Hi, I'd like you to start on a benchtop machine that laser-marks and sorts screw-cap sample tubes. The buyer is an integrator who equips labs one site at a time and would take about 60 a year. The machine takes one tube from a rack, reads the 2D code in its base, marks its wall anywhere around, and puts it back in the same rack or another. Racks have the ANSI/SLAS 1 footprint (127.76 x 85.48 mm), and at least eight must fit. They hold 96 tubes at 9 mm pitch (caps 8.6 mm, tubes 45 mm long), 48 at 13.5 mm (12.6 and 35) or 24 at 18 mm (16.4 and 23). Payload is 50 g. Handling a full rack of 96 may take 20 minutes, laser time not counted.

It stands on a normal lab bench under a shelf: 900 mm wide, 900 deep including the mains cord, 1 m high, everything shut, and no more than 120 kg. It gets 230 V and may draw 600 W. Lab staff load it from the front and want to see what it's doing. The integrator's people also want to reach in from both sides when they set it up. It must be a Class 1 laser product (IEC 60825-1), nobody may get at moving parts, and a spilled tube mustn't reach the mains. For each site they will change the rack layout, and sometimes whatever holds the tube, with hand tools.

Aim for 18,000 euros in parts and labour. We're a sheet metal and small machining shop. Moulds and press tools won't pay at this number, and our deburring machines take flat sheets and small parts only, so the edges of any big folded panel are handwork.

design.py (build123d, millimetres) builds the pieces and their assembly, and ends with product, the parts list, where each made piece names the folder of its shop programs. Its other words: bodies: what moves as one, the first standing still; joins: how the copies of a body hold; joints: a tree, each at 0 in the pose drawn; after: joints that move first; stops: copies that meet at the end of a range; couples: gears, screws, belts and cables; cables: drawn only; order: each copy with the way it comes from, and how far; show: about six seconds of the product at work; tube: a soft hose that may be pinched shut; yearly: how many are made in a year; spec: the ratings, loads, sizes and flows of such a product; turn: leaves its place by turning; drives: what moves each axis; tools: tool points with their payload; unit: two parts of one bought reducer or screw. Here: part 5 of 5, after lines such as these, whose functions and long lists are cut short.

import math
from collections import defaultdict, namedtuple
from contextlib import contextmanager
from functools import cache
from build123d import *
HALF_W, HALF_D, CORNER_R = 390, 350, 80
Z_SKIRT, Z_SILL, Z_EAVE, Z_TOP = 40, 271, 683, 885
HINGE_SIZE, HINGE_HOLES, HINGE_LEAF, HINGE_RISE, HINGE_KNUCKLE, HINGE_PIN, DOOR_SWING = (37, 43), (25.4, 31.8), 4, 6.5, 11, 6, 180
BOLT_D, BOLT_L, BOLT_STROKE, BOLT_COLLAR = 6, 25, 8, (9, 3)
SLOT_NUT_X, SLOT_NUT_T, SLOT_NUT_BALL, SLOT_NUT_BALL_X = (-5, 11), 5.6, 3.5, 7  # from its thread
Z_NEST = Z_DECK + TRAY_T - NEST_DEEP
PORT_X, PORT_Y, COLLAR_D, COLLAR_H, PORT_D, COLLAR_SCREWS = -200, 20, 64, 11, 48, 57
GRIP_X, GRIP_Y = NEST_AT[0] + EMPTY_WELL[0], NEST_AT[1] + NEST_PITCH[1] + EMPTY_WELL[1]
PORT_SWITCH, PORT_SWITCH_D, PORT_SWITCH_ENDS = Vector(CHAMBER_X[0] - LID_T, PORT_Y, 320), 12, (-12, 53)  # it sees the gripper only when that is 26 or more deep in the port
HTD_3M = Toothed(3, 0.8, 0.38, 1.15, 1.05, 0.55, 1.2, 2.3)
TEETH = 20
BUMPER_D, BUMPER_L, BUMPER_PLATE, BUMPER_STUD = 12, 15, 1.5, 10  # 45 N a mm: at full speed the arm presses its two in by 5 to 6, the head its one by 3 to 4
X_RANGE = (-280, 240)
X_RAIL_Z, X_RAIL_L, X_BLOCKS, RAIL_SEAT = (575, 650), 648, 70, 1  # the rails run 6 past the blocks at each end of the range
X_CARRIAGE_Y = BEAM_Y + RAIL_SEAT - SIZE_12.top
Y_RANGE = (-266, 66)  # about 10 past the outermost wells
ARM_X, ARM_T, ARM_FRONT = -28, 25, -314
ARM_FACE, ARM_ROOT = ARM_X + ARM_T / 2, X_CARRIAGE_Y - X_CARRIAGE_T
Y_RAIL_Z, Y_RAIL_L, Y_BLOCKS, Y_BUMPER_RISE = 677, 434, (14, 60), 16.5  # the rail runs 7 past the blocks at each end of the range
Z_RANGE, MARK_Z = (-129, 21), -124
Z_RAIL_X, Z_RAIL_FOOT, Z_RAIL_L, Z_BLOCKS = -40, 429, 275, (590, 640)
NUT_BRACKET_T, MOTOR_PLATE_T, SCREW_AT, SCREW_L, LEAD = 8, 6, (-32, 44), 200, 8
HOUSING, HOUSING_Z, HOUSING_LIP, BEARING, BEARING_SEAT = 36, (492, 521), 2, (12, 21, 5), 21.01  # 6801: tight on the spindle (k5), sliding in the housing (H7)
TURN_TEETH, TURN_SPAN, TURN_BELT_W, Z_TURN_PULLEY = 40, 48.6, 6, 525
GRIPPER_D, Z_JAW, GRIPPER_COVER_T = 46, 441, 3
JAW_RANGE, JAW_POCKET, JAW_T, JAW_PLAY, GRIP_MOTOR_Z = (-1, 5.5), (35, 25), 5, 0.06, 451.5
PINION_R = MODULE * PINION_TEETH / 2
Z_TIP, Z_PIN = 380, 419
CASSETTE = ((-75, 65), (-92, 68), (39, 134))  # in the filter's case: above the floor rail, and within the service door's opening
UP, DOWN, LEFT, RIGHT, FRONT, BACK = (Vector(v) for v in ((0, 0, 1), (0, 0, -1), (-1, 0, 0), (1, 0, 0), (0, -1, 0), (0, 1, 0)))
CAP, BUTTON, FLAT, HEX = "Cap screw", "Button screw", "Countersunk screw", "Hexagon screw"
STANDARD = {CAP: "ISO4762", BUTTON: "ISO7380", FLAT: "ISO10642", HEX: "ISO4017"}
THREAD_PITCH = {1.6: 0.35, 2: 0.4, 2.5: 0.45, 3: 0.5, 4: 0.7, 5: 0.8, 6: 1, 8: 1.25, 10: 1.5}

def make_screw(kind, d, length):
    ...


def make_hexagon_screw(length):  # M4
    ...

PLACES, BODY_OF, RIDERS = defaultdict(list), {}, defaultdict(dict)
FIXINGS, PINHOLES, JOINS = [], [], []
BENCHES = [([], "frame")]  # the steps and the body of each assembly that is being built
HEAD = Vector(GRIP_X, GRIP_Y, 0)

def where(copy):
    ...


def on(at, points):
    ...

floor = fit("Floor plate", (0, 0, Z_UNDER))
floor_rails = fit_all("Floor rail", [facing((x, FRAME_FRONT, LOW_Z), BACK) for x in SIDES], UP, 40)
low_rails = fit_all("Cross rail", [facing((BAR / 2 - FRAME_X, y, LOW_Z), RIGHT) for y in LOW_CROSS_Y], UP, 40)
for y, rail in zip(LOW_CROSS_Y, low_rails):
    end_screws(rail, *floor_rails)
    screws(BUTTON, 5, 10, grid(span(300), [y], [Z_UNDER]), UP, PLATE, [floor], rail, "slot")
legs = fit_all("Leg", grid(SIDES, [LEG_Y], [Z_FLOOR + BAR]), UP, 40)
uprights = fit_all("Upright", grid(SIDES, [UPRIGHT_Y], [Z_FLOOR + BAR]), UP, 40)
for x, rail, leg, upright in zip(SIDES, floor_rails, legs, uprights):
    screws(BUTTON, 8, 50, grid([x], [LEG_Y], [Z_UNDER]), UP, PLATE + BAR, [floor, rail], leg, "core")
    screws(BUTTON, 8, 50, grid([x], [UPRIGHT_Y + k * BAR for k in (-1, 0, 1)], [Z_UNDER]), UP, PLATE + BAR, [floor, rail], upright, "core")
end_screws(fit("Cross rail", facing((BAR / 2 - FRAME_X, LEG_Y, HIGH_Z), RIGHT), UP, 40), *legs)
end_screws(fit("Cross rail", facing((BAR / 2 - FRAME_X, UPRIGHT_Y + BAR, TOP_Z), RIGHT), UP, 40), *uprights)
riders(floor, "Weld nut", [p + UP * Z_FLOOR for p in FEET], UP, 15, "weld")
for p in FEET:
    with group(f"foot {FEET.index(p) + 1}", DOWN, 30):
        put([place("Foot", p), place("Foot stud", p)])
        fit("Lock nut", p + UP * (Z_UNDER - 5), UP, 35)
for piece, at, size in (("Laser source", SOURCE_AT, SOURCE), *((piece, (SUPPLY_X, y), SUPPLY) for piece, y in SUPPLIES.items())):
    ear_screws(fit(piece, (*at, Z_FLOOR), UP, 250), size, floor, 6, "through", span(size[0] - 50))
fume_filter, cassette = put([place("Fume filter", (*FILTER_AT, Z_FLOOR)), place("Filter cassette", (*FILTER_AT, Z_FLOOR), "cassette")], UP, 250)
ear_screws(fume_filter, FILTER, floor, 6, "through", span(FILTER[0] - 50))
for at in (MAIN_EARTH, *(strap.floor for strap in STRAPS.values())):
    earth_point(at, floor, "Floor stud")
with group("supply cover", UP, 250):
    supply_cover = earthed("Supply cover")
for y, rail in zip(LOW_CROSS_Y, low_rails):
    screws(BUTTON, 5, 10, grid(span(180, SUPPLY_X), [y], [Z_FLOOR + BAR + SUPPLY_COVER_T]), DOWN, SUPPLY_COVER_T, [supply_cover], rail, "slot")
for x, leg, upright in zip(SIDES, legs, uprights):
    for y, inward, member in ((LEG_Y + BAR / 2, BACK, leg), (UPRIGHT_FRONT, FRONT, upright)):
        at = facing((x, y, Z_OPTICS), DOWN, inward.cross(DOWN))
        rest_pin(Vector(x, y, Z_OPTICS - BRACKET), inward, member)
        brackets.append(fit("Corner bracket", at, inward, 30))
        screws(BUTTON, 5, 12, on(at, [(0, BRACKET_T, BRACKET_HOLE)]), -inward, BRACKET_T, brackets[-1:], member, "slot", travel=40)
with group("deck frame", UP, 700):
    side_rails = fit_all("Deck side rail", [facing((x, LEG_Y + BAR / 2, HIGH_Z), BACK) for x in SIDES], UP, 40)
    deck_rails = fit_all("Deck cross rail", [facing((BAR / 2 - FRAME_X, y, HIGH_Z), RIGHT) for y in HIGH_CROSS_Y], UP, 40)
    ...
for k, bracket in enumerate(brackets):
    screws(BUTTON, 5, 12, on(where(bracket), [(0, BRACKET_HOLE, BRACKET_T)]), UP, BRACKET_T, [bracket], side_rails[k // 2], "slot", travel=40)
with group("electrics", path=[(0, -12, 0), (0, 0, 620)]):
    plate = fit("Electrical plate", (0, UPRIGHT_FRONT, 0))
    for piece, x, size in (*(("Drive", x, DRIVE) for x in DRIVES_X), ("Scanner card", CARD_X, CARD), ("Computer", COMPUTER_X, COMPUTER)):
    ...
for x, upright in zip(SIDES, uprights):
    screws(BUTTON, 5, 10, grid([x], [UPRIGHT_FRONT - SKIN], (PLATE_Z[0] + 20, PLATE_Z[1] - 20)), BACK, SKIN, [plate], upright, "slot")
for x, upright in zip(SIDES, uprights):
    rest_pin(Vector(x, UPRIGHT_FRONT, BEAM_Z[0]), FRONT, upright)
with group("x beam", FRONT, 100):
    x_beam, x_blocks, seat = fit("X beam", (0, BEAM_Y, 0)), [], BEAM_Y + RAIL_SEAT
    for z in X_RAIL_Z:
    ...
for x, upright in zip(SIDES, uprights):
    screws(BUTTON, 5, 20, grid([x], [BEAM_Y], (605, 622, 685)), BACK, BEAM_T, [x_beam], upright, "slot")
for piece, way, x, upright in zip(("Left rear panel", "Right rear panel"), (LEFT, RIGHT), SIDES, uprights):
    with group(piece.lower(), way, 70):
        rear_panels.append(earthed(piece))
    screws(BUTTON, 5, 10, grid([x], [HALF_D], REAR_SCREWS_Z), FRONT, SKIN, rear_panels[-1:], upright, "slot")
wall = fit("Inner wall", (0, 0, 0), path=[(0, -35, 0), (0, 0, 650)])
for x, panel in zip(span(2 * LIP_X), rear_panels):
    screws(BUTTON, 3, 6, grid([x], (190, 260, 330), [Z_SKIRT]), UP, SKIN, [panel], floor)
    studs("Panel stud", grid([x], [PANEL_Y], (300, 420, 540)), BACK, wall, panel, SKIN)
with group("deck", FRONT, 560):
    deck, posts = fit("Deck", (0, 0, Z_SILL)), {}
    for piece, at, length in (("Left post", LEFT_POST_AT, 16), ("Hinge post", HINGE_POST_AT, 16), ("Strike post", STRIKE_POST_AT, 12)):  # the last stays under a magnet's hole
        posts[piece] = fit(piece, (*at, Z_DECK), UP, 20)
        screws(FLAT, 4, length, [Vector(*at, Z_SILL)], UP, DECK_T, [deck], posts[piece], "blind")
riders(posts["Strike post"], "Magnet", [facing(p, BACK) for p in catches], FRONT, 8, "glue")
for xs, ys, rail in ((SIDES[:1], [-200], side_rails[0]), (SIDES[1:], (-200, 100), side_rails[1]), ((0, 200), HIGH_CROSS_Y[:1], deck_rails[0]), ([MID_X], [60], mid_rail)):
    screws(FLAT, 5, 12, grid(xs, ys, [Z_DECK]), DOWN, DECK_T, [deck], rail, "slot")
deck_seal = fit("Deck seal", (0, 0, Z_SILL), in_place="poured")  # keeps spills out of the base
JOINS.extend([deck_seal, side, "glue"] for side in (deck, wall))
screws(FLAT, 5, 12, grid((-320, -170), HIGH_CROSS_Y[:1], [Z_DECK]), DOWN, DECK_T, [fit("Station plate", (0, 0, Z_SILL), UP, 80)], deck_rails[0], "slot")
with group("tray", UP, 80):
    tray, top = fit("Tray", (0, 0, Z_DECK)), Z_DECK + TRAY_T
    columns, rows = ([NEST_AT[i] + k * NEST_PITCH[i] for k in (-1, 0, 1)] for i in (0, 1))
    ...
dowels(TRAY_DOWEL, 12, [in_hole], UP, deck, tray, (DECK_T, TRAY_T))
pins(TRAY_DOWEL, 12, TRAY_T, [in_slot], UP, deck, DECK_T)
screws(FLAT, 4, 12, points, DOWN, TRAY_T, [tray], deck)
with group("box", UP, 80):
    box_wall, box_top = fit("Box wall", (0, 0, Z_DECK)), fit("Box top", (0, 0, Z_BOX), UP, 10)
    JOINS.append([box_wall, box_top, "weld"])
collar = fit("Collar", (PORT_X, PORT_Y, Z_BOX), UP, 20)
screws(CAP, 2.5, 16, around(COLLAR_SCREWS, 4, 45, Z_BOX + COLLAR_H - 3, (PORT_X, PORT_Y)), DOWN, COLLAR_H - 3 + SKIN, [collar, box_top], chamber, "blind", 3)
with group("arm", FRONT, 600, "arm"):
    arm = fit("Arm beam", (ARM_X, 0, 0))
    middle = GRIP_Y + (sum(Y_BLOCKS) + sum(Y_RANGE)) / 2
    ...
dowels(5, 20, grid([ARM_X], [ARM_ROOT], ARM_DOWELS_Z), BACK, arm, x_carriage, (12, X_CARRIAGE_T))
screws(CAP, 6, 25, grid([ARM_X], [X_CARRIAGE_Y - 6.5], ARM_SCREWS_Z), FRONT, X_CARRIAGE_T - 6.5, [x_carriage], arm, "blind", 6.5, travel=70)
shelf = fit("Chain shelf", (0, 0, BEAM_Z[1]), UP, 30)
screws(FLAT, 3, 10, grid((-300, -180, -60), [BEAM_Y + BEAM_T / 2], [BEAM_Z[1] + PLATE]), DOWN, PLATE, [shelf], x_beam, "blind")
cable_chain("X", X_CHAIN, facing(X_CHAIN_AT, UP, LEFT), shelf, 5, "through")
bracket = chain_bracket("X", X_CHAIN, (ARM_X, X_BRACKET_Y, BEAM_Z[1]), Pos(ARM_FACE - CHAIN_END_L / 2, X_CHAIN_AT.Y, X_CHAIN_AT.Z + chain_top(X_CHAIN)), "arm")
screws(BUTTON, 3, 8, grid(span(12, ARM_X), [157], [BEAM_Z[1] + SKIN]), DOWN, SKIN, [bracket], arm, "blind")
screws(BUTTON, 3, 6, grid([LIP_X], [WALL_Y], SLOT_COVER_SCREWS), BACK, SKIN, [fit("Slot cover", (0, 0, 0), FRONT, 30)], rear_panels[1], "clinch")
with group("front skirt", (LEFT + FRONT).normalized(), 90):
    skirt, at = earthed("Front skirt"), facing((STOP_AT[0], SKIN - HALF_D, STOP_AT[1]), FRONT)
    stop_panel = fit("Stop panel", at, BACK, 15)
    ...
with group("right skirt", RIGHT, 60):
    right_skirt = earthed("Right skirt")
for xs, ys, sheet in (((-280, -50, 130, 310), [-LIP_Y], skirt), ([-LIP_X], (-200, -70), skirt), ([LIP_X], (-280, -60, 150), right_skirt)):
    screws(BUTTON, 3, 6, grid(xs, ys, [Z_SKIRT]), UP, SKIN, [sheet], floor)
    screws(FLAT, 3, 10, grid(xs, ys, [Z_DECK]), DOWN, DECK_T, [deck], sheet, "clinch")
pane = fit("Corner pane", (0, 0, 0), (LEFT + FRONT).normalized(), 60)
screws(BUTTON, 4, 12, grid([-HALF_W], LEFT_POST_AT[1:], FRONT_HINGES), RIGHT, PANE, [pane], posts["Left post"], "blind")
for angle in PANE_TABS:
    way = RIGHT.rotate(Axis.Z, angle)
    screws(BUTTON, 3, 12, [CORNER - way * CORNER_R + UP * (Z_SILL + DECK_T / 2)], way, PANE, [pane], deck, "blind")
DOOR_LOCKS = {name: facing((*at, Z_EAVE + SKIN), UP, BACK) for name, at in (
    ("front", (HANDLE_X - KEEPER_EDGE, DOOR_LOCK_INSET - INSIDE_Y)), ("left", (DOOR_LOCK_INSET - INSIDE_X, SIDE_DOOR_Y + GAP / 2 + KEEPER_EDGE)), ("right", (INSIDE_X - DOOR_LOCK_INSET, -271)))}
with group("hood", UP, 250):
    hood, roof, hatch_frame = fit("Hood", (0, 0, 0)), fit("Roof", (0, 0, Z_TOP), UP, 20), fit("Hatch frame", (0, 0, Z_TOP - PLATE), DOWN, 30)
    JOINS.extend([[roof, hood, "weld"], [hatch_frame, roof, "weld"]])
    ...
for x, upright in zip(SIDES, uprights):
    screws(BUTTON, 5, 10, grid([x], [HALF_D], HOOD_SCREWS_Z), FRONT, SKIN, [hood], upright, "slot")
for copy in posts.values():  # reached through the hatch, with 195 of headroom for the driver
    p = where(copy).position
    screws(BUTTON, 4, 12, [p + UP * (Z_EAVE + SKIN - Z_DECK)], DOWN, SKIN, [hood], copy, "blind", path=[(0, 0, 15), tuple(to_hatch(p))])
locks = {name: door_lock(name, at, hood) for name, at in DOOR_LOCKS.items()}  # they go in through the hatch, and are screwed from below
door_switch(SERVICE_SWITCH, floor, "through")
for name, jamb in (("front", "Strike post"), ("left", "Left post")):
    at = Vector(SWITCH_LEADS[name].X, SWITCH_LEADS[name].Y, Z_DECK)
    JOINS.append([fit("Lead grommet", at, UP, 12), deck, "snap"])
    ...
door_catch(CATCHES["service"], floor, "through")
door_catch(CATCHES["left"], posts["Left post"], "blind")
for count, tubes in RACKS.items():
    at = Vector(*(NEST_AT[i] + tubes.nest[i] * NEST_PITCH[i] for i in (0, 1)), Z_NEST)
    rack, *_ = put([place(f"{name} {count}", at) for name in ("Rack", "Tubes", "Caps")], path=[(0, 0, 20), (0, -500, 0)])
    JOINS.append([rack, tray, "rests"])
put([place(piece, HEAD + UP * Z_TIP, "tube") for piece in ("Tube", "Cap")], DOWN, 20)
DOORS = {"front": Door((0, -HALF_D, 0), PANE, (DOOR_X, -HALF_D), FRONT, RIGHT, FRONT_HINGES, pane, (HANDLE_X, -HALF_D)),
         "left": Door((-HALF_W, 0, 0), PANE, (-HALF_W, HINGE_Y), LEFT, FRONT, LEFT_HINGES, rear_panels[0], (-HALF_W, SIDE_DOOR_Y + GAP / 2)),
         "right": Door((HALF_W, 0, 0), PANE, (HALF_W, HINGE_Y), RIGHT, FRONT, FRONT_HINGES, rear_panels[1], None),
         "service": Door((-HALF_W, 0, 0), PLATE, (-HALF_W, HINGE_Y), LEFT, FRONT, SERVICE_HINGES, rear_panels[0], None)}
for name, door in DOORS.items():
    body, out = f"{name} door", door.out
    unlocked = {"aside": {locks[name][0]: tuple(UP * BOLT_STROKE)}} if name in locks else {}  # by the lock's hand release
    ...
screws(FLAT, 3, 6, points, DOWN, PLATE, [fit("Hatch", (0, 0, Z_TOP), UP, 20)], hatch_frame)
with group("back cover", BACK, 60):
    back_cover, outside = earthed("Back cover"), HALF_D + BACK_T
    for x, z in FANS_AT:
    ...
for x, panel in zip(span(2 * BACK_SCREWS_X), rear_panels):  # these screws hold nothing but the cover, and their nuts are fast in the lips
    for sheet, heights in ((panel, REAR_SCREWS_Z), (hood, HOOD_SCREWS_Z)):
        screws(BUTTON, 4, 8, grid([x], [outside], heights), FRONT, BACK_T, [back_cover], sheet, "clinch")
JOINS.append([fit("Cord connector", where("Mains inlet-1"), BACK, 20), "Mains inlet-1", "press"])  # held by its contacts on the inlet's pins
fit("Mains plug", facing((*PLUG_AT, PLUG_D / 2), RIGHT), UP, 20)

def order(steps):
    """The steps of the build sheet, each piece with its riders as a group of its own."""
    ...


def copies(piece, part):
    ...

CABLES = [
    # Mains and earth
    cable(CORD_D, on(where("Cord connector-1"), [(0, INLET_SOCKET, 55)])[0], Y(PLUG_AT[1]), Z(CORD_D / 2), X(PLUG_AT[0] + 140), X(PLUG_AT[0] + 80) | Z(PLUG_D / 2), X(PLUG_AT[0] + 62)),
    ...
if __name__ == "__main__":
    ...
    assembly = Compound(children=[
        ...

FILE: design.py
        *copies("Cap screw M5x25", make_screw(CAP, 5, 25)),  # Cap screw M5x25
        *copies("Cap screw M6x25", make_screw(CAP, 6, 25)),  # Cap screw M6x25
        *copies("Countersunk screw M3x6", make_screw(FLAT, 3, 6)),  # Countersunk screw M3x6
        *copies("Countersunk screw M3x8", make_screw(FLAT, 3, 8)),  # Countersunk screw M3x8
        *copies("Countersunk screw M3x10", make_screw(FLAT, 3, 10)),  # Countersunk screw M3x10
        *copies("Countersunk screw M4x10", make_screw(FLAT, 4, 10)),  # Countersunk screw M4x10
        *copies("Countersunk screw M4x12", make_screw(FLAT, 4, 12)),  # Countersunk screw M4x12
        *copies("Countersunk screw M4x14", make_screw(FLAT, 4, 14)),  # Countersunk screw M4x14
        *copies("Countersunk screw M4x16", make_screw(FLAT, 4, 16)),  # Countersunk screw M4x16
        *copies("Countersunk screw M4x20", make_screw(FLAT, 4, 20)),  # Countersunk screw M4x20
        *copies("Countersunk screw M5x12", make_screw(FLAT, 5, 12)),  # Countersunk screw M5x12
        *copies("Hexagon screw M4x20", make_hexagon_screw(20)),  # Hexagon screw M4x20
    ])


# ================================================================ Product
def made(material, finish, *pieces):
    return {piece: {"folder": piece.lower().replace(" ", "_"), "material": material, "finish": finish} for piece in pieces}


def thread(male, d, pitch, start, end):
    return {"male": male, "d": d, "pitch": pitch, "from": tuple(start), "to": tuple(end)}

def tapped(piece):
    back = PLACES[piece][0].inverse()
    return [thread(False, f.d, THREAD_PITCH[f.d], *on(back, (p + f.way * f.grip, p + f.way * (f.length + 0.5)))) for f in FIXINGS if f.into == f"{piece}-1" for p in f.points]


def bought(name, *parts, **more):
    """The parts of one bought unit: piece, material, finish, grams, and any thread that no screw of the build sheet enters."""
    return {piece: {"bought": name, "material": material, "finish": finish, "grams": grams, **({"threads": tapped(piece) + own} if tapped(piece) + own else {}), **more} for piece, material, finish, grams, *own in parts}


def set_screw_threads(bore, hub_d, hub):
    return [thread(False, 3, 0.5, *(way * (d / 2) + UP * (hub + 3.5) for d in (bore, hub_d))) for way in (RIGHT, BACK)]


def joint(name, kind, carrier, moves, at, axis, limits=None, **more):
    return {"name": name, "type": kind, "on": carrier, "moves": moves, "at": tuple(at), "axis": tuple(axis), **({"range": limits} if limits else {}), **more}


def rotor(name, carrier, copy, axis):
    return joint(name, "hinge", carrier, name, where(copy).position, axis)


WHITE, DARK, BLUE, SILVER, STEEL, BLACK = "#ececec paint", "#1d2f45 paint", "#3fb5e6 plastic", "aluminium", "stainless steel", "black plastic"
ALLOY, SHEET = "aluminium 6061-T6", "aluminium 5052-H32"
BARREL = thread(True, 22, 1.5, (0, 0, 0), (0, 0, -14))
BELT_RATIO = 360 / (TEETH * HTD_3M.pitch)  # degrees a millimetre
TO_PORT, TO_WELL = {"x": PORT_X - GRIP_X, "y": PORT_Y - GRIP_Y}, Z_NEST + 1 - Z_TIP

product = {
    "name": "Benchtop laser marker and sorter for sample tubes",
    "yearly": 60,
    "pieces": {
        **made("aluminium 6063-T6", SILVER, "Floor rail", "Cross rail", "Deck cross rail", "Deck side rail", "Mid rail", "Leg", "Upright", "Left post", "Hinge post"),
        **made("mild steel S235", "#d0d0d0 paint", "Floor plate"),
        **made("galvanised steel DX51D", "zinc steel", "Electrical plate"),
        **made(SHEET, WHITE, "Front skirt", "Right skirt", "Stop panel", "Left rear panel", "Right rear panel", "Inner wall", "Slot cover", "Hood", "Roof", "Hatch frame", "Hatch", "Back cover",
               "Service door", "Service panel", "Box wall", "Box top", "Arm cover", "Arm side", "Head cover", "Head back"),
        **made(ALLOY, WHITE, "Deck", "Station plate", "Tray"),
        **made(SHEET, SILVER, "X clamp base", "Y clamp base", "Chain shelf", "X chain bracket", "Y chain bracket", "Turn plate", "Slip ring plate", "Supply cover"),
        **made("PC", "clear", "Front door", "Left door", "Right door"),
        **made("acrylic", "clear", "Corner pane"),
        **made("stainless steel 304", STEEL, "Handle", "Nut plate"),
        **made("stainless steel 303", STEEL, "Spindle", "Spindle spacer", "Inner spacer"),
        **made("stainless steel 303", "blackened steel", "Finger"),
        **made("mild steel S235", "blackened steel", "Beam stop"),
        **made("acetal (POM)", "white plastic", "Locator"),
        **made(ALLOY, DARK, "Collar", "Gripper body", "Gripper cover"),
        **made(ALLOY, "black paint", "Chamber", "Chamber lid", "Air baffle"),
        **made(ALLOY, SILVER, "Optics plate", "X beam", "X carriage", "Arm beam", "Tension slide", "X belt clamp", "Y belt clamp", "Y carriage", "Z column", "Z motor plate", "Z slide", "Nut bracket", "Spindle housing", "Bearing spacer",
               "X end stop", "Y end stop", "Strike post"),
        **made("brass C360", "brass", "Pinion", "Jaw rack"),
        **made("FR4", "green plastic", "Controller board", "Head board"),
        **{f"{f.kind} M{f.d}x{f.length}": {"bought": f"{STANDARD[f.kind]} M{f.d}x{f.length}"} for f in FIXINGS},
        **{piece: {"bought": name} for piece, name in {
            "Set screw": "ISO4026 M3x5", "Set screw M3x10": "ISO4026 M3x10", "Nut M3": "ISO4032 M3", "Nut M4": "ISO4032 M4", "Weld nut": "ISO4032 M10", "Lock nut": "ISO4035 M10", "Clinch nut M3": "CLINCH M3", "Clinch nut M4": "CLINCH M4",
            "Magnet": "MAGNET 6x3", "Dowel 2x8": "ISO2338 2x8", "Dowel 3x8": "ISO2338 3x8", "Dowel 3x12": "ISO2338 3x12", "Dowel 5x12": "ISO2338 5x12", "Dowel 5x20": "ISO2338 5x20", "Dowel 5x30": "ISO2338 5x30",
            "Insert": "INSERT M3x4", "Window seal": "ORING 26x1.5",
            "Bearing outer ring": "BEARING 6801", "Bearing inner ring": "BEARING 6801"}.items()},
        **bought("weld stud M4 x 8, ISO 13918 PT, AlMg3", ("Panel stud", "aluminium 5052-H32", SILVER, 0.3, thread(True, 4, 0.7, (0, 0, 2), (0, 0, 8)))),
        **bought("hardened dowel pin 2 m6 x 16, ISO 8734, stainless C1", ("Grip pin", "stainless steel, hardened", STEEL, 0.39)),
        **bought("large washer M8, ISO 7093, zinc plated", ("Large washer", "steel", "zinc steel", 6.2)),
        **bought("earthing weld stud M4 x 8 with 13 mm flange, steel 4.8, copper plated", ("Floor stud", "steel", "copper", 1.7, thread(True, 4, 0.7, (0, 0, 2), (0, 0, 8)))),
        **bought("earthing weld stud M4 x 8 with 13 mm flange, AlMg3", ("Earth stud", "aluminium 5052-H32", SILVER, 0.6, thread(True, 4, 0.7, (0, 0, 2), (0, 0, 8)))),
        **bought("serrated flange nut M4, class 8, zinc plated", ("Serrated nut", "steel, class 8", "zinc steel", 1.46, thread(False, 4, 0.7, (0, 0, 0), (0, 0, 4.6)))),
        **bought("weld stud M4 x 12, ISO 13918 PT, steel 4.8, nickel plated", ("Handle stud", "steel", STEEL, 1.25, thread(True, 4, 0.7, (0, 0, 2), (0, 0, 12)))),
        **bought("weld stud M4 x 16, ISO 13918 PT, steel 4.8, nickel plated", ("Keeper stud", "steel", STEEL, 1.65, thread(True, 4, 0.7, (0, 0, 2), (0, 0, 16)))),
        **bought("flange nut M4, smooth, class 8, zinc plated", ("Flange nut", "steel, class 8", "zinc steel", 1.46, thread(False, 4, 0.7, (0, 0, 0), (0, 0, 4.6)))),
        **bought("slide-in T-slot nut with sprung ball, for 30 mm profile, slot 8, M5", ("Slot nut", "steel", "zinc steel", 10.4, thread(False, 5, 0.8, (0, 0, 1.6), (0, 0, -SLOT_NUT_T)))),
        **bought("corner bracket for 30 mm profile", ("Corner bracket", "aluminium", SILVER, 20)),
        **bought("spacer sleeve 6 x 3.2 x 10", ("Spacer 10", "aluminium", SILVER, 0.5)),
        **bought("spacer sleeve 6 x 3.2 x 15", ("Spacer 15", "aluminium", SILVER, 0.8)),
        **bought("spacer sleeve 6 x 3.2 x 20", ("Spacer 20", "aluminium", SILVER, 1.1)),
        **bought("spacer sleeve 8 x 5.3 x 10, steel", ("Buffer sleeve", "steel", "zinc steel", 2.2)),
        **bought("levelling foot M10 x 50, base 50, with rubber pad", ("Foot", "PA6", BLACK, 32), ("Foot stud", "stainless steel", STEEL, 37, thread(True, 10, 1.5, (0, 0, 27), (0, 0, 77)))),
        **bought("adjustable torque hinge 43 x 37, to 0.8 N m", ("Hinge base", "zinc", STEEL, 32), ("Hinge leaf", "zinc", STEEL, 28)),
        **bought("coded magnetic safety switch 24 V, surely on within 3 mm and off beyond 12 mm", ("Door switch", "PA6", "white plastic", 8)),
        **bought("actuator magnet for a safety switch", ("Door magnet", "PA6", "white plastic", 4)),
        **bought("guard lock 24 V 4 W, 500 N, PL d: bolt locked by spring and drawn by solenoid, coded door sensing, two self-testing outputs (OSSD), hand release",
                 ("Door lock", "PA6", "grey plastic", 210), ("Lock bolt", "stainless steel", STEEL, 6.3)),
        **bought("coded keeper for a guard lock, 40 x 20 x 14", ("Keeper", "stainless steel", STEEL, 22)),
        **bought("magnetic catch 32 x 13, 3 kg", ("Catch", "ABS", "white plastic", 7.5)),
        **bought("self-adhesive steel strike plate 30 x 12 for a magnetic catch", ("Strike plate", "steel", "zinc steel", 3.3)),
        **bought("neutral silicone sealant, white", ("Deck seal", "silicone", "white plastic", 7)),
        **bought("touch monitor 8 inch, 24 V 8 W, panel mount", ("Screen", "ABS", BLACK, 750)),
        **bought("emergency stop mushroom button 22 mm", ("Stop button", "PA6", "#d8201a plastic", 22, BARREL)),
        **bought("guard for a 22 mm stop button", ("Stop guard", "PA6", BLACK, 14)),
        **bought("key switch 22 mm", ("Key switch", "zinc", "chrome", 55, BARREL)),
        **bought("push button 22 mm", ("Push button", "PA6", "white plastic", 12, BARREL)),
        **bought("contact block with ring nut, 2 poles, 24 V 3 A", ("Contact block", "PA6", BLACK, 30, thread(False, 22, 1.5, (0, 0, 0), (0, 0, 13)))),
        **bought("profile rail guide size 12, 648 long, with two long blocks", ("X rail", "steel", STEEL, 418), ("X block", "steel", STEEL, 54)),
        **bought("profile rail guide size 15, 434 long, with two blocks", ("Y rail", "steel", STEEL, 458), ("Y block", "steel", STEEL, 60)),
        **bought("profile rail guide size 12, 275 long, with two long blocks", ("Z rail", "steel", STEEL, 178), ("Z block", "steel", STEEL, 54)),
        **bought("rubber buffer 16 x 12.5, bore 7.7, recessed for its screw", ("Buffer", "rubber", "black rubber", 2.1)),
        **bought("rubber bumper 12 x 15, 70 Shore A, with one stud M4 x 10", ("Bumper", "rubber", "black rubber", 1.8),
                 ("Bumper stud", "steel", "zinc steel", 2.3, thread(True, 4, 0.7, (0, 0, 0), (0, 0, -BUMPER_STUD)))),
        **bought("flat inductive switch 24 V PNP, side sensing, 2.5 mm on all metals", ("Home switch", "PA6", BLACK, 3)),
        **bought("inductive safety switch M12 x 1, 24 V, two self-testing outputs (OSSD), PL d, 3 mm on aluminium", ("Port switch", "brass", STEEL, 35, thread(True, PORT_SWITCH_D, 1, (0, 0, 0), (0, 0, PORT_SWITCH_ENDS[0])))),
        **bought("closed-loop stepper motor NEMA 23, 1.2 N m, 3 A, D shaft 8 x 32, with encoder", ("X motor", "steel", BLACK, 680), ("X motor shaft", "steel", STEEL, 15), ("X encoder", "PA6", BLACK, 40)),
        **bought("closed-loop stepper motor NEMA 17, 0.55 N m, 2 A, with encoder", ("Y motor", "steel", BLACK, 350), ("Y motor shaft", "steel", STEEL, 5), ("Y encoder", "PA6", BLACK, 25)),
        **bought("closed-loop stepper motor NEMA 17, 0.55 N m, 2 A, with lead screw Tr8 x 8, brass nut, brake 24 V 0.3 N m and encoder", ("Z motor", "steel", BLACK, 350), ("Lead screw", "stainless steel", STEEL, 75),
                 ("Lead nut", "brass", "brass", 11), ("Z brake", "steel", "zinc steel", 160), ("Z encoder", "PA6", BLACK, 25)),
        **bought("stepper motor NEMA 11, 0.06 N m, 0.67 A, D shaft", ("Turn motor", "steel", BLACK, 110), ("Turn motor shaft", "steel", STEEL, 4)),
        **bought("gear motor N20 12 V, 100 rpm, with magnetic encoder and 6-pole JST SH socket", ("Grip motor", "steel", "zinc steel", 11), ("Grip shaft", "steel", STEEL, 0.7)),
        **bought("capsule slip ring 12.4 x 19.5, 6 ways of 2 A, with flange and rubber drive sleeve", ("Slip ring", "ABS", BLACK, 5), ("Slip ring rotor", "ABS", BLACK, 0.6), ("Slip ring sleeve", "rubber", "black rubber", 0.25)),
        **bought("timing pulley HTD 3M, 20 teeth, 15 wide, bore 8", ("X pulley", "aluminium", SILVER, 14, *set_screw_threads(8, 18, 18.7))),
        **bought("timing pulley HTD 3M, 20 teeth, 9 wide, bore 5", ("Y pulley", "aluminium", SILVER, 12, *set_screw_threads(5, 16, 12.7))),
        **bought("timing pulley GT2, 20 teeth, 6 wide, bore 5", ("Turn pulley", "aluminium", SILVER, 6, *set_screw_threads(5, 16, 0))),
        **bought("timing pulley GT2, 40 teeth, 6 wide, bore 12", ("Spindle pulley", "aluminium", SILVER, 16, *set_screw_threads(12, 24, 0))),
        **bought("toothed idler HTD 3M, 20 teeth, 15 wide, on two ball bearings", ("X idler", "aluminium", SILVER, 10), ("X idler core", "steel", STEEL, 8)),
        **bought("toothed idler HTD 3M, 20 teeth, 9 wide, on two ball bearings", ("Y idler", "aluminium", SILVER, 7), ("Y idler core", "steel", STEEL, 6)),
        **bought("timing belt HTD 1335-3M-15", ("X belt", "rubber", "black rubber", 45), flexible=True),
        **bought("timing belt HTD 981-3M-9", ("Y belt", "rubber", "black rubber", 20), flexible=True),
        **bought("timing belt 158-GT2-6", ("Turn belt", "rubber", "black rubber", 1.2), flexible=True),
        **bought("slit cable grommet 22 x 9, for a wall of 6", ("Upper grommet", "rubber", "black rubber", 1.9)),
        **bought("slit cable grommet 22 x 9, for a wall of 8", ("Lower grommet", "rubber", "black rubber", 2.3)),
        **bought("push-in cable grommet 4 x 7, for a wall of 6", ("Lead grommet", "rubber", "grey rubber", 0.4)),
        **bought("self-adhesive cable clip 26 x 15", ("Cable clip", "PA6", "white plastic", 2.2)),
        **bought("end bracket for cable chain 35 x 20", ("X chain end", "PA6", BLACK, 4)),
        **bought("end bracket for cable chain 25 x 15", ("Y chain end", "PA6", BLACK, 3.5)),
        **bought("cable chain 35 x 20, R38", ("X chain", "PA6", BLACK, 90)),
        **bought("cable chain 25 x 15, R38", ("Y chain", "PA6", BLACK, 45)),
        **bought("pulsed fibre laser source 20 W, 24 V 8 A, air-cooled", ("Laser source", "aluminium", "dark grey paint", 6000)),
        **bought("three-axis scan head: isolator, focus shifter of 5 mm each way, two mirrors and flat-field lens", ("Scanner", "aluminium", "black paint", 1550)),
        **bought("protective window 30 x 2, blocks 1064 nm", ("Window", "glass", "clear", 3.5)),
        **bought("2D code reader with light, USB 5 V", ("Code reader", "aluminium", "black paint", 110)),
        **bought("flanged hose spigot 22 mm", ("Hose spigot", "PA6", BLACK, 7)),
        **bought("flanged hose spigot 40 mm", ("Exhaust spigot", "PA6", BLACK, 13)),
        **bought("fume filter with slide-out cassette and blower, 24 V 30 W", ("Fume filter", "steel", "light grey paint", 1950), ("Filter cassette", "PP", "grey plastic", 650)),
        **bought("enclosed power supply with mounting feet, 230 V to 24 V 14.6 A, 350 W", ("Laser supply", "aluminium", SILVER, 760)),
        **bought("enclosed power supply with mounting feet, 230 V to 36 V 5.9 A, 200 W", ("Motor supply", "aluminium", SILVER, 700)),
        **bought("enclosed power supply with mounting feet, 230 V to 24 V 8.8 A, 200 W", ("Logic supply", "aluminium", SILVER, 640)),
        **bought("closed-loop stepper drive 24-48 V, 5 A, with quick-stop input and two-channel safe torque off (STO)", ("Drive", "aluminium", "black paint", 240)),
        **bought("scanner and laser control card in case, 24 V 25 W", ("Scanner card", "aluminium", SILVER, 260)),
        **bought("fanless embedded computer, 24 V 20 W", ("Computer", "aluminium", "dark grey paint", 850)),
        **bought("DIN rail 35 x 7.5", ("DIN rail", "steel", "zinc steel", 100)),
        **bought("finger-safe terminal blocks L, N, PE for DIN rail, 250 V 16 A", ("Mains terminals", "PA6", "grey plastic", 90)),
        **bought("fused terminal blocks for DIN rail, 24 V and 36 V", ("Supply terminals", "PA6", "grey plastic", 120)),
        **bought("finger-safe contactor 24 V coil, 230 V 12 A, with mirror contact, for DIN rail", ("Contactor", "PA6", "light grey plastic", 290)),
        **bought("configurable safety controller 24 V, PL e, with timed outputs and a serial port, for DIN rail", ("Safety controller", "PA6", "yellow plastic", 240)),
        **bought("two-channel safety relay 24 V, for DIN rail", ("Safety relay", "PA6", "yellow plastic", 220)),
        **bought("fan 80 x 25, 24 V 2 W", ("Fan", "PA6", BLACK, 80)),
        **bought("mains inlet IEC C14 with switch, 6.3 A fuse and filter, 250 V", ("Mains inlet", "PA6", BLACK, 70)),
        **bought("insulating boot for a mains inlet", ("Inlet boot", "rubber", "black rubber", 12)),
        **bought("moulded connector IEC C13, 10 A, of the mains cord", ("Cord connector", "PVC", BLACK, 30)),
        **bought("moulded mains plug CEE 7/7, 16 A, of the mains cord", ("Mains plug", "PVC", BLACK, 45)),
        **bought("RJ45 panel socket", ("Network socket", "zinc", "zinc steel", 30)),
        **bought("toothed lock washer M4, DIN 6798 A", ("Toothed washer", "steel", "zinc steel", 0.13)),
        **bought("ring terminal M4", ("Earth lug", "copper", "zinc steel", 1)),
        **bought("rack of 96 screw-cap tubes", ("Rack 96", "PP", "#17456b plastic", 110), ("Tubes 96", "PP", "#16222e plastic", 60), ("Caps 96", "PP", BLUE, 32), prop=True),
        **bought("rack of 48 screw-cap tubes", ("Rack 48", "PP", "#17456b plastic", 95), ("Tubes 48", "PP", "#16222e plastic", 40), ("Caps 48", "PP", BLUE, 45), prop=True),
        **bought("rack of 24 screw-cap tubes", ("Rack 24", "PP", "#17456b plastic", 75), ("Tubes 24", "PP", "#16222e plastic", 25), ("Caps 24", "PP", BLUE, 22), prop=True),
        **bought("screw-cap sample tube", ("Tube", "PP", "#16222e plastic", 0.65), ("Cap", "PP", BLUE, 0.35), prop=True),
    },
    "bodies": {body: [copy for copy in BODY_OF if BODY_OF[copy] == body] for body in dict.fromkeys(BODY_OF.values())},
    "joins": JOINS,
    "joints": [
        joint("x", "slide", "frame", "arm", (ARM_X, X_CARRIAGE_Y, X_RAIL_Z[1]), RIGHT, X_RANGE),
        joint("y", "slide", "arm", "head", (ARM_FACE, GRIP_Y, Y_RAIL_Z), BACK, Y_RANGE),
        joint("z", "slide", "head", "slide", HEAD + (Z_RAIL_X, 0, sum(Z_BLOCKS) / 2), UP, Z_RANGE, after=TO_PORT),
        joint("turn", "hinge", "slide", "spindle", HEAD + UP * HOUSING_Z[0], UP, (-180, 180)),
        joint("grip", "slide", "spindle", "right jaw", HEAD + UP * Z_JAW, RIGHT, JAW_RANGE, after={"tube": -TO_WELL}),  # the jaws shut fully once the tube is out
        joint("left jaw", "slide", "spindle", "left jaw", HEAD + UP * Z_JAW, LEFT, JAW_RANGE),
        joint("tube", "slide", "spindle", "tube", HEAD + UP * Z_TIP, DOWN, (0, -TO_WELL), comes_out=True, holds_by=["Grip pin-1", "Cap-1"]),  # no guide: the opened jaws leave the tube in its well
        rotor("x rotor", "frame", "X pulley-1", FRONT), rotor("x idler", "frame", "X idler-1", FRONT),
        rotor("y rotor", "arm", "Y pulley-1", RIGHT), rotor("y idler", "arm", "Y idler-1", RIGHT),
        rotor("z rotor", "head", "Lead screw-1", DOWN), rotor("turn rotor", "slide", "Turn pulley-1", UP), rotor("pinion", "spindle", "Pinion-1", UP),
        joint("cassette", "slide", "frame", "cassette", where(cassette).position + Vector(*(sum(ends) / 2 for ends in CASSETTE)), LEFT, (0, 220), comes_out=True, after={"service door": DOOR_SWING}),
        *(joint(f"{name} bolt", "slide", "frame", f"{name} bolt", at.position, UP, (0, BOLT_STROKE)) for name, at in DOOR_LOCKS.items()),
        # Two doors have no handle: the right one is pushed open from inside, and the service door is drawn by its top edge once the left door is open
        *(joint(f"{name} door", "hinge", "frame", f"{name} door", Vector(*door.hinge, door.heights[0]) + door.out * HINGE_RISE, door.toward.cross(door.out), (0, DOOR_SWING),
                holds_by=[f"Hinge leaf-{2 * k + 1}", f"Hinge base-{2 * k + 1}"], **({"after": {f"{name} bolt": BOLT_STROKE}} if name in locks else {})) for k, (name, door) in enumerate(DOORS.items())),
    ],
    "stops": [{"joint": name, "at": end, "between": pair} for name, ends, pairs in (
        ("x", X_RANGE, zip([x_carriage] * 2, x_bumpers)), ("y", Y_RANGE, zip([y_carriage] * 2, y_bumpers)), ("z", Z_RANGE, zip([nut_bracket] * 2, z_buffers)),
        ("grip", JAW_RANGE, [(jaw_racks[0], gripper)] * 2), ("left jaw", JAW_RANGE, [(jaw_racks[1], gripper)] * 2), ("cassette", [0], [(cassette, fume_filter)]),
        *((f"{name} bolt", (0, BOLT_STROKE), [pair] * 2) for name, pair in locks.items()),
        *((f"{name} door", [0], [(f"{name.capitalize()} door-1", box_top if name == "service" else deck)]) for name in DOORS)) for end, pair in zip(ends, pairs)],
    "couples": [
        {"follows": "x rotor", "drive": "x", "ratio": BELT_RATIO, "between": ["X pulley-1", "X belt clamp-1"], "belt": "X belt-1"},
        {"follows": "x idler", "drive": "x rotor", "ratio": 1, "between": ["X idler-1", "X pulley-1"], "belt": "X belt-1"},
        {"follows": "y rotor", "drive": "y", "ratio": BELT_RATIO, "between": ["Y pulley-1", "Y belt clamp-1"], "belt": "Y belt-1"},
        {"follows": "y idler", "drive": "y rotor", "ratio": 1, "between": ["Y idler-1", "Y pulley-1"], "belt": "Y belt-1"},
        {"follows": "z rotor", "drive": "z", "ratio": 360 / LEAD, "between": ["Lead screw-1", "Lead nut-1"], "unit": True},
        {"follows": "turn rotor", "drive": "turn", "ratio": TURN_TEETH / TEETH, "between": ["Turn pulley-1", "Spindle pulley-1"], "belt": "Turn belt-1"},
        {"follows": "pinion", "drive": "grip", "ratio": -math.degrees(1 / PINION_R), "between": ["Pinion-1", jaw_racks[0]]},
        {"follows": "left jaw", "drive": "pinion", "ratio": -math.radians(PINION_R), "between": [jaw_racks[1], "Pinion-1"]},
    ],
    "drives": [  # the peaks of x and y are what the belts' pull of 45 and 20 N a strand allows
        {"joint": "x", "by": ["X motor-1", "X motor shaft-1"], "rated": 60, "peak": 90, "speed": 500},
        {"joint": "y", "by": ["Y motor-1", "Y motor shaft-1"], "rated": 28, "peak": 40, "speed": 400},
        {"joint": "z", "by": ["Z motor-1", "Lead screw-1"], "rated": 60, "peak": 120, "speed": 150, "brake": True},
        {"joint": "turn", "by": ["Turn motor-1", "Turn motor shaft-1"], "rated": 0.06, "peak": 0.11, "speed": 360},
        {"joint": "grip", "by": ["Grip motor-1", "Grip shaft-1"], "rated": 6.5, "peak": 26, "speed": 25},
    ],
    "tools": [{"on": "Gripper body-1", "at": (GRIP_X, GRIP_Y, Z_PIN + 2), "payload_kg": 0.05}],
    # Supply rails, behind the switched, fused and filtered inlet (230 V, 6.3 A) and the mains terminals:
    #   24 V 8.8 A, logic supply > fused terminals > controller, computer with screen and reader, scanner card, safety controller with the guard locks, safety relay; through the controller the brake, fans, blower, switches and head board (5.7 A in all)
    #   36 V 5.9 A, two contactors in series on the mains side > motor supply > fused terminals > three drives. No contact closes on the drives' capacitors.
    #   24 V 14.6 A, laser supply > laser source (8 A)
    # X motor (3 A) and encoder: drive 1, direct. Y motor (2 A) and encoder: drive 2, X chain. Z motor (2 A) and encoder: drive 3, X and Y chains.
    # Z brake: the controller's brake output, both chains. X and Y home switches and the right button, start: controller inputs.
    # Head board, on RS-485 and two 24 V cores through both chains. One core is never cut: processor, Z and turn home switches, and the grip motor with its encoder (through the slip ring),
    #   so that a stop keeps the tube gripped. The other comes through the safety controller: turn motor (0.67 A), which is homed again after each stop, either way round.
    # Safety controller: stop button, key, the three guard locks, the three door switches, and the computer's request to unlock. It stops in category 1, over a cable of its own to each drive:
    #   at once, it opens the laser's relay, gives the drives' quick stop and reports to the controller, which halts the turn motor; X stands after 0.07 s and 23 mm, and its 1.2 J lift the 36 V bus to about 45 V;
    #   at 0.15 s one contact takes the 24 V off the Z brake and the turn motor; at 0.2 s it opens both STO channels of each drive, and drops both contactors, whose mirror contacts lie in its reset loop;
    #   at 1 s, when even an unbraked arm has run out, it may power the locks' solenoids. Springs hold the bolts down, so a power cut frees no door; the hand releases are reached through the hatch.
    #   Drives and laser are enabled only while all three bolts are in their keepers, the front and left doors are shut at their feet too, and the service door is shut. The left button resets it and does nothing else.
    # Safety relay, of the laser: the port switch's two outputs, and two outputs of the safety controller. Only its contacts close the source's two interlock loops,
    #   so that no program can fire unless the lid is on and the gripper fills the port's labyrinth. It resets by itself, and reports to the controller's port input.
    # Scanner card: source, and the scanner's mirrors and focus shifter, which is set for each size of tube.
    # Earth: from the inlet to a stud of the floor plate, and to the PE terminal on the rail; straps from the skirts, rear panels, back cover, supply cover and service door to floor studs of their own,
    #   and from the hood to the PE terminal. Hatch, stop panel and inner wall are bonded by their screws and serrated nuts.
    # Air: in through the floor's slots, out through the two fans. Fumes: in through the air baffle (280 mm2) and down round the gripper (148 mm2), over the tube and the window, then outlet (254 mm2) > hose > filter and blower > hose > back cover.
    # Cable ties, hose clamps, the plugs on the boards and the service loops behind the covers are left undrawn
    "cables": CABLES,
    "order": order(BENCHES[0][0]),
    "show": [
        {"move": {"x": 150, "y": -205}, "seconds": 0.8},
        {"move": TO_PORT, "seconds": 1},
        {"move": {"z": MARK_Z}, "seconds": 1},
        {"move": {"turn": 180}, "seconds": 0.6},
        {"move": {"z": 0, "turn": 0}, "seconds": 1},
        {"move": {"x": 0, "y": 0}, "seconds": 0.7},
        {"move": {"z": TO_WELL}, "seconds": 0.7},
        {"move": {"grip": 0.8}, "seconds": 0.2},
        {"move": {"z": 0, "tube": -TO_WELL}, "seconds": 0.7},
    ],
    "spec": {"size": [2 * HALF_W, None, Z_TOP], "volts": 230, "watts": 600, "grams": 90000},
}
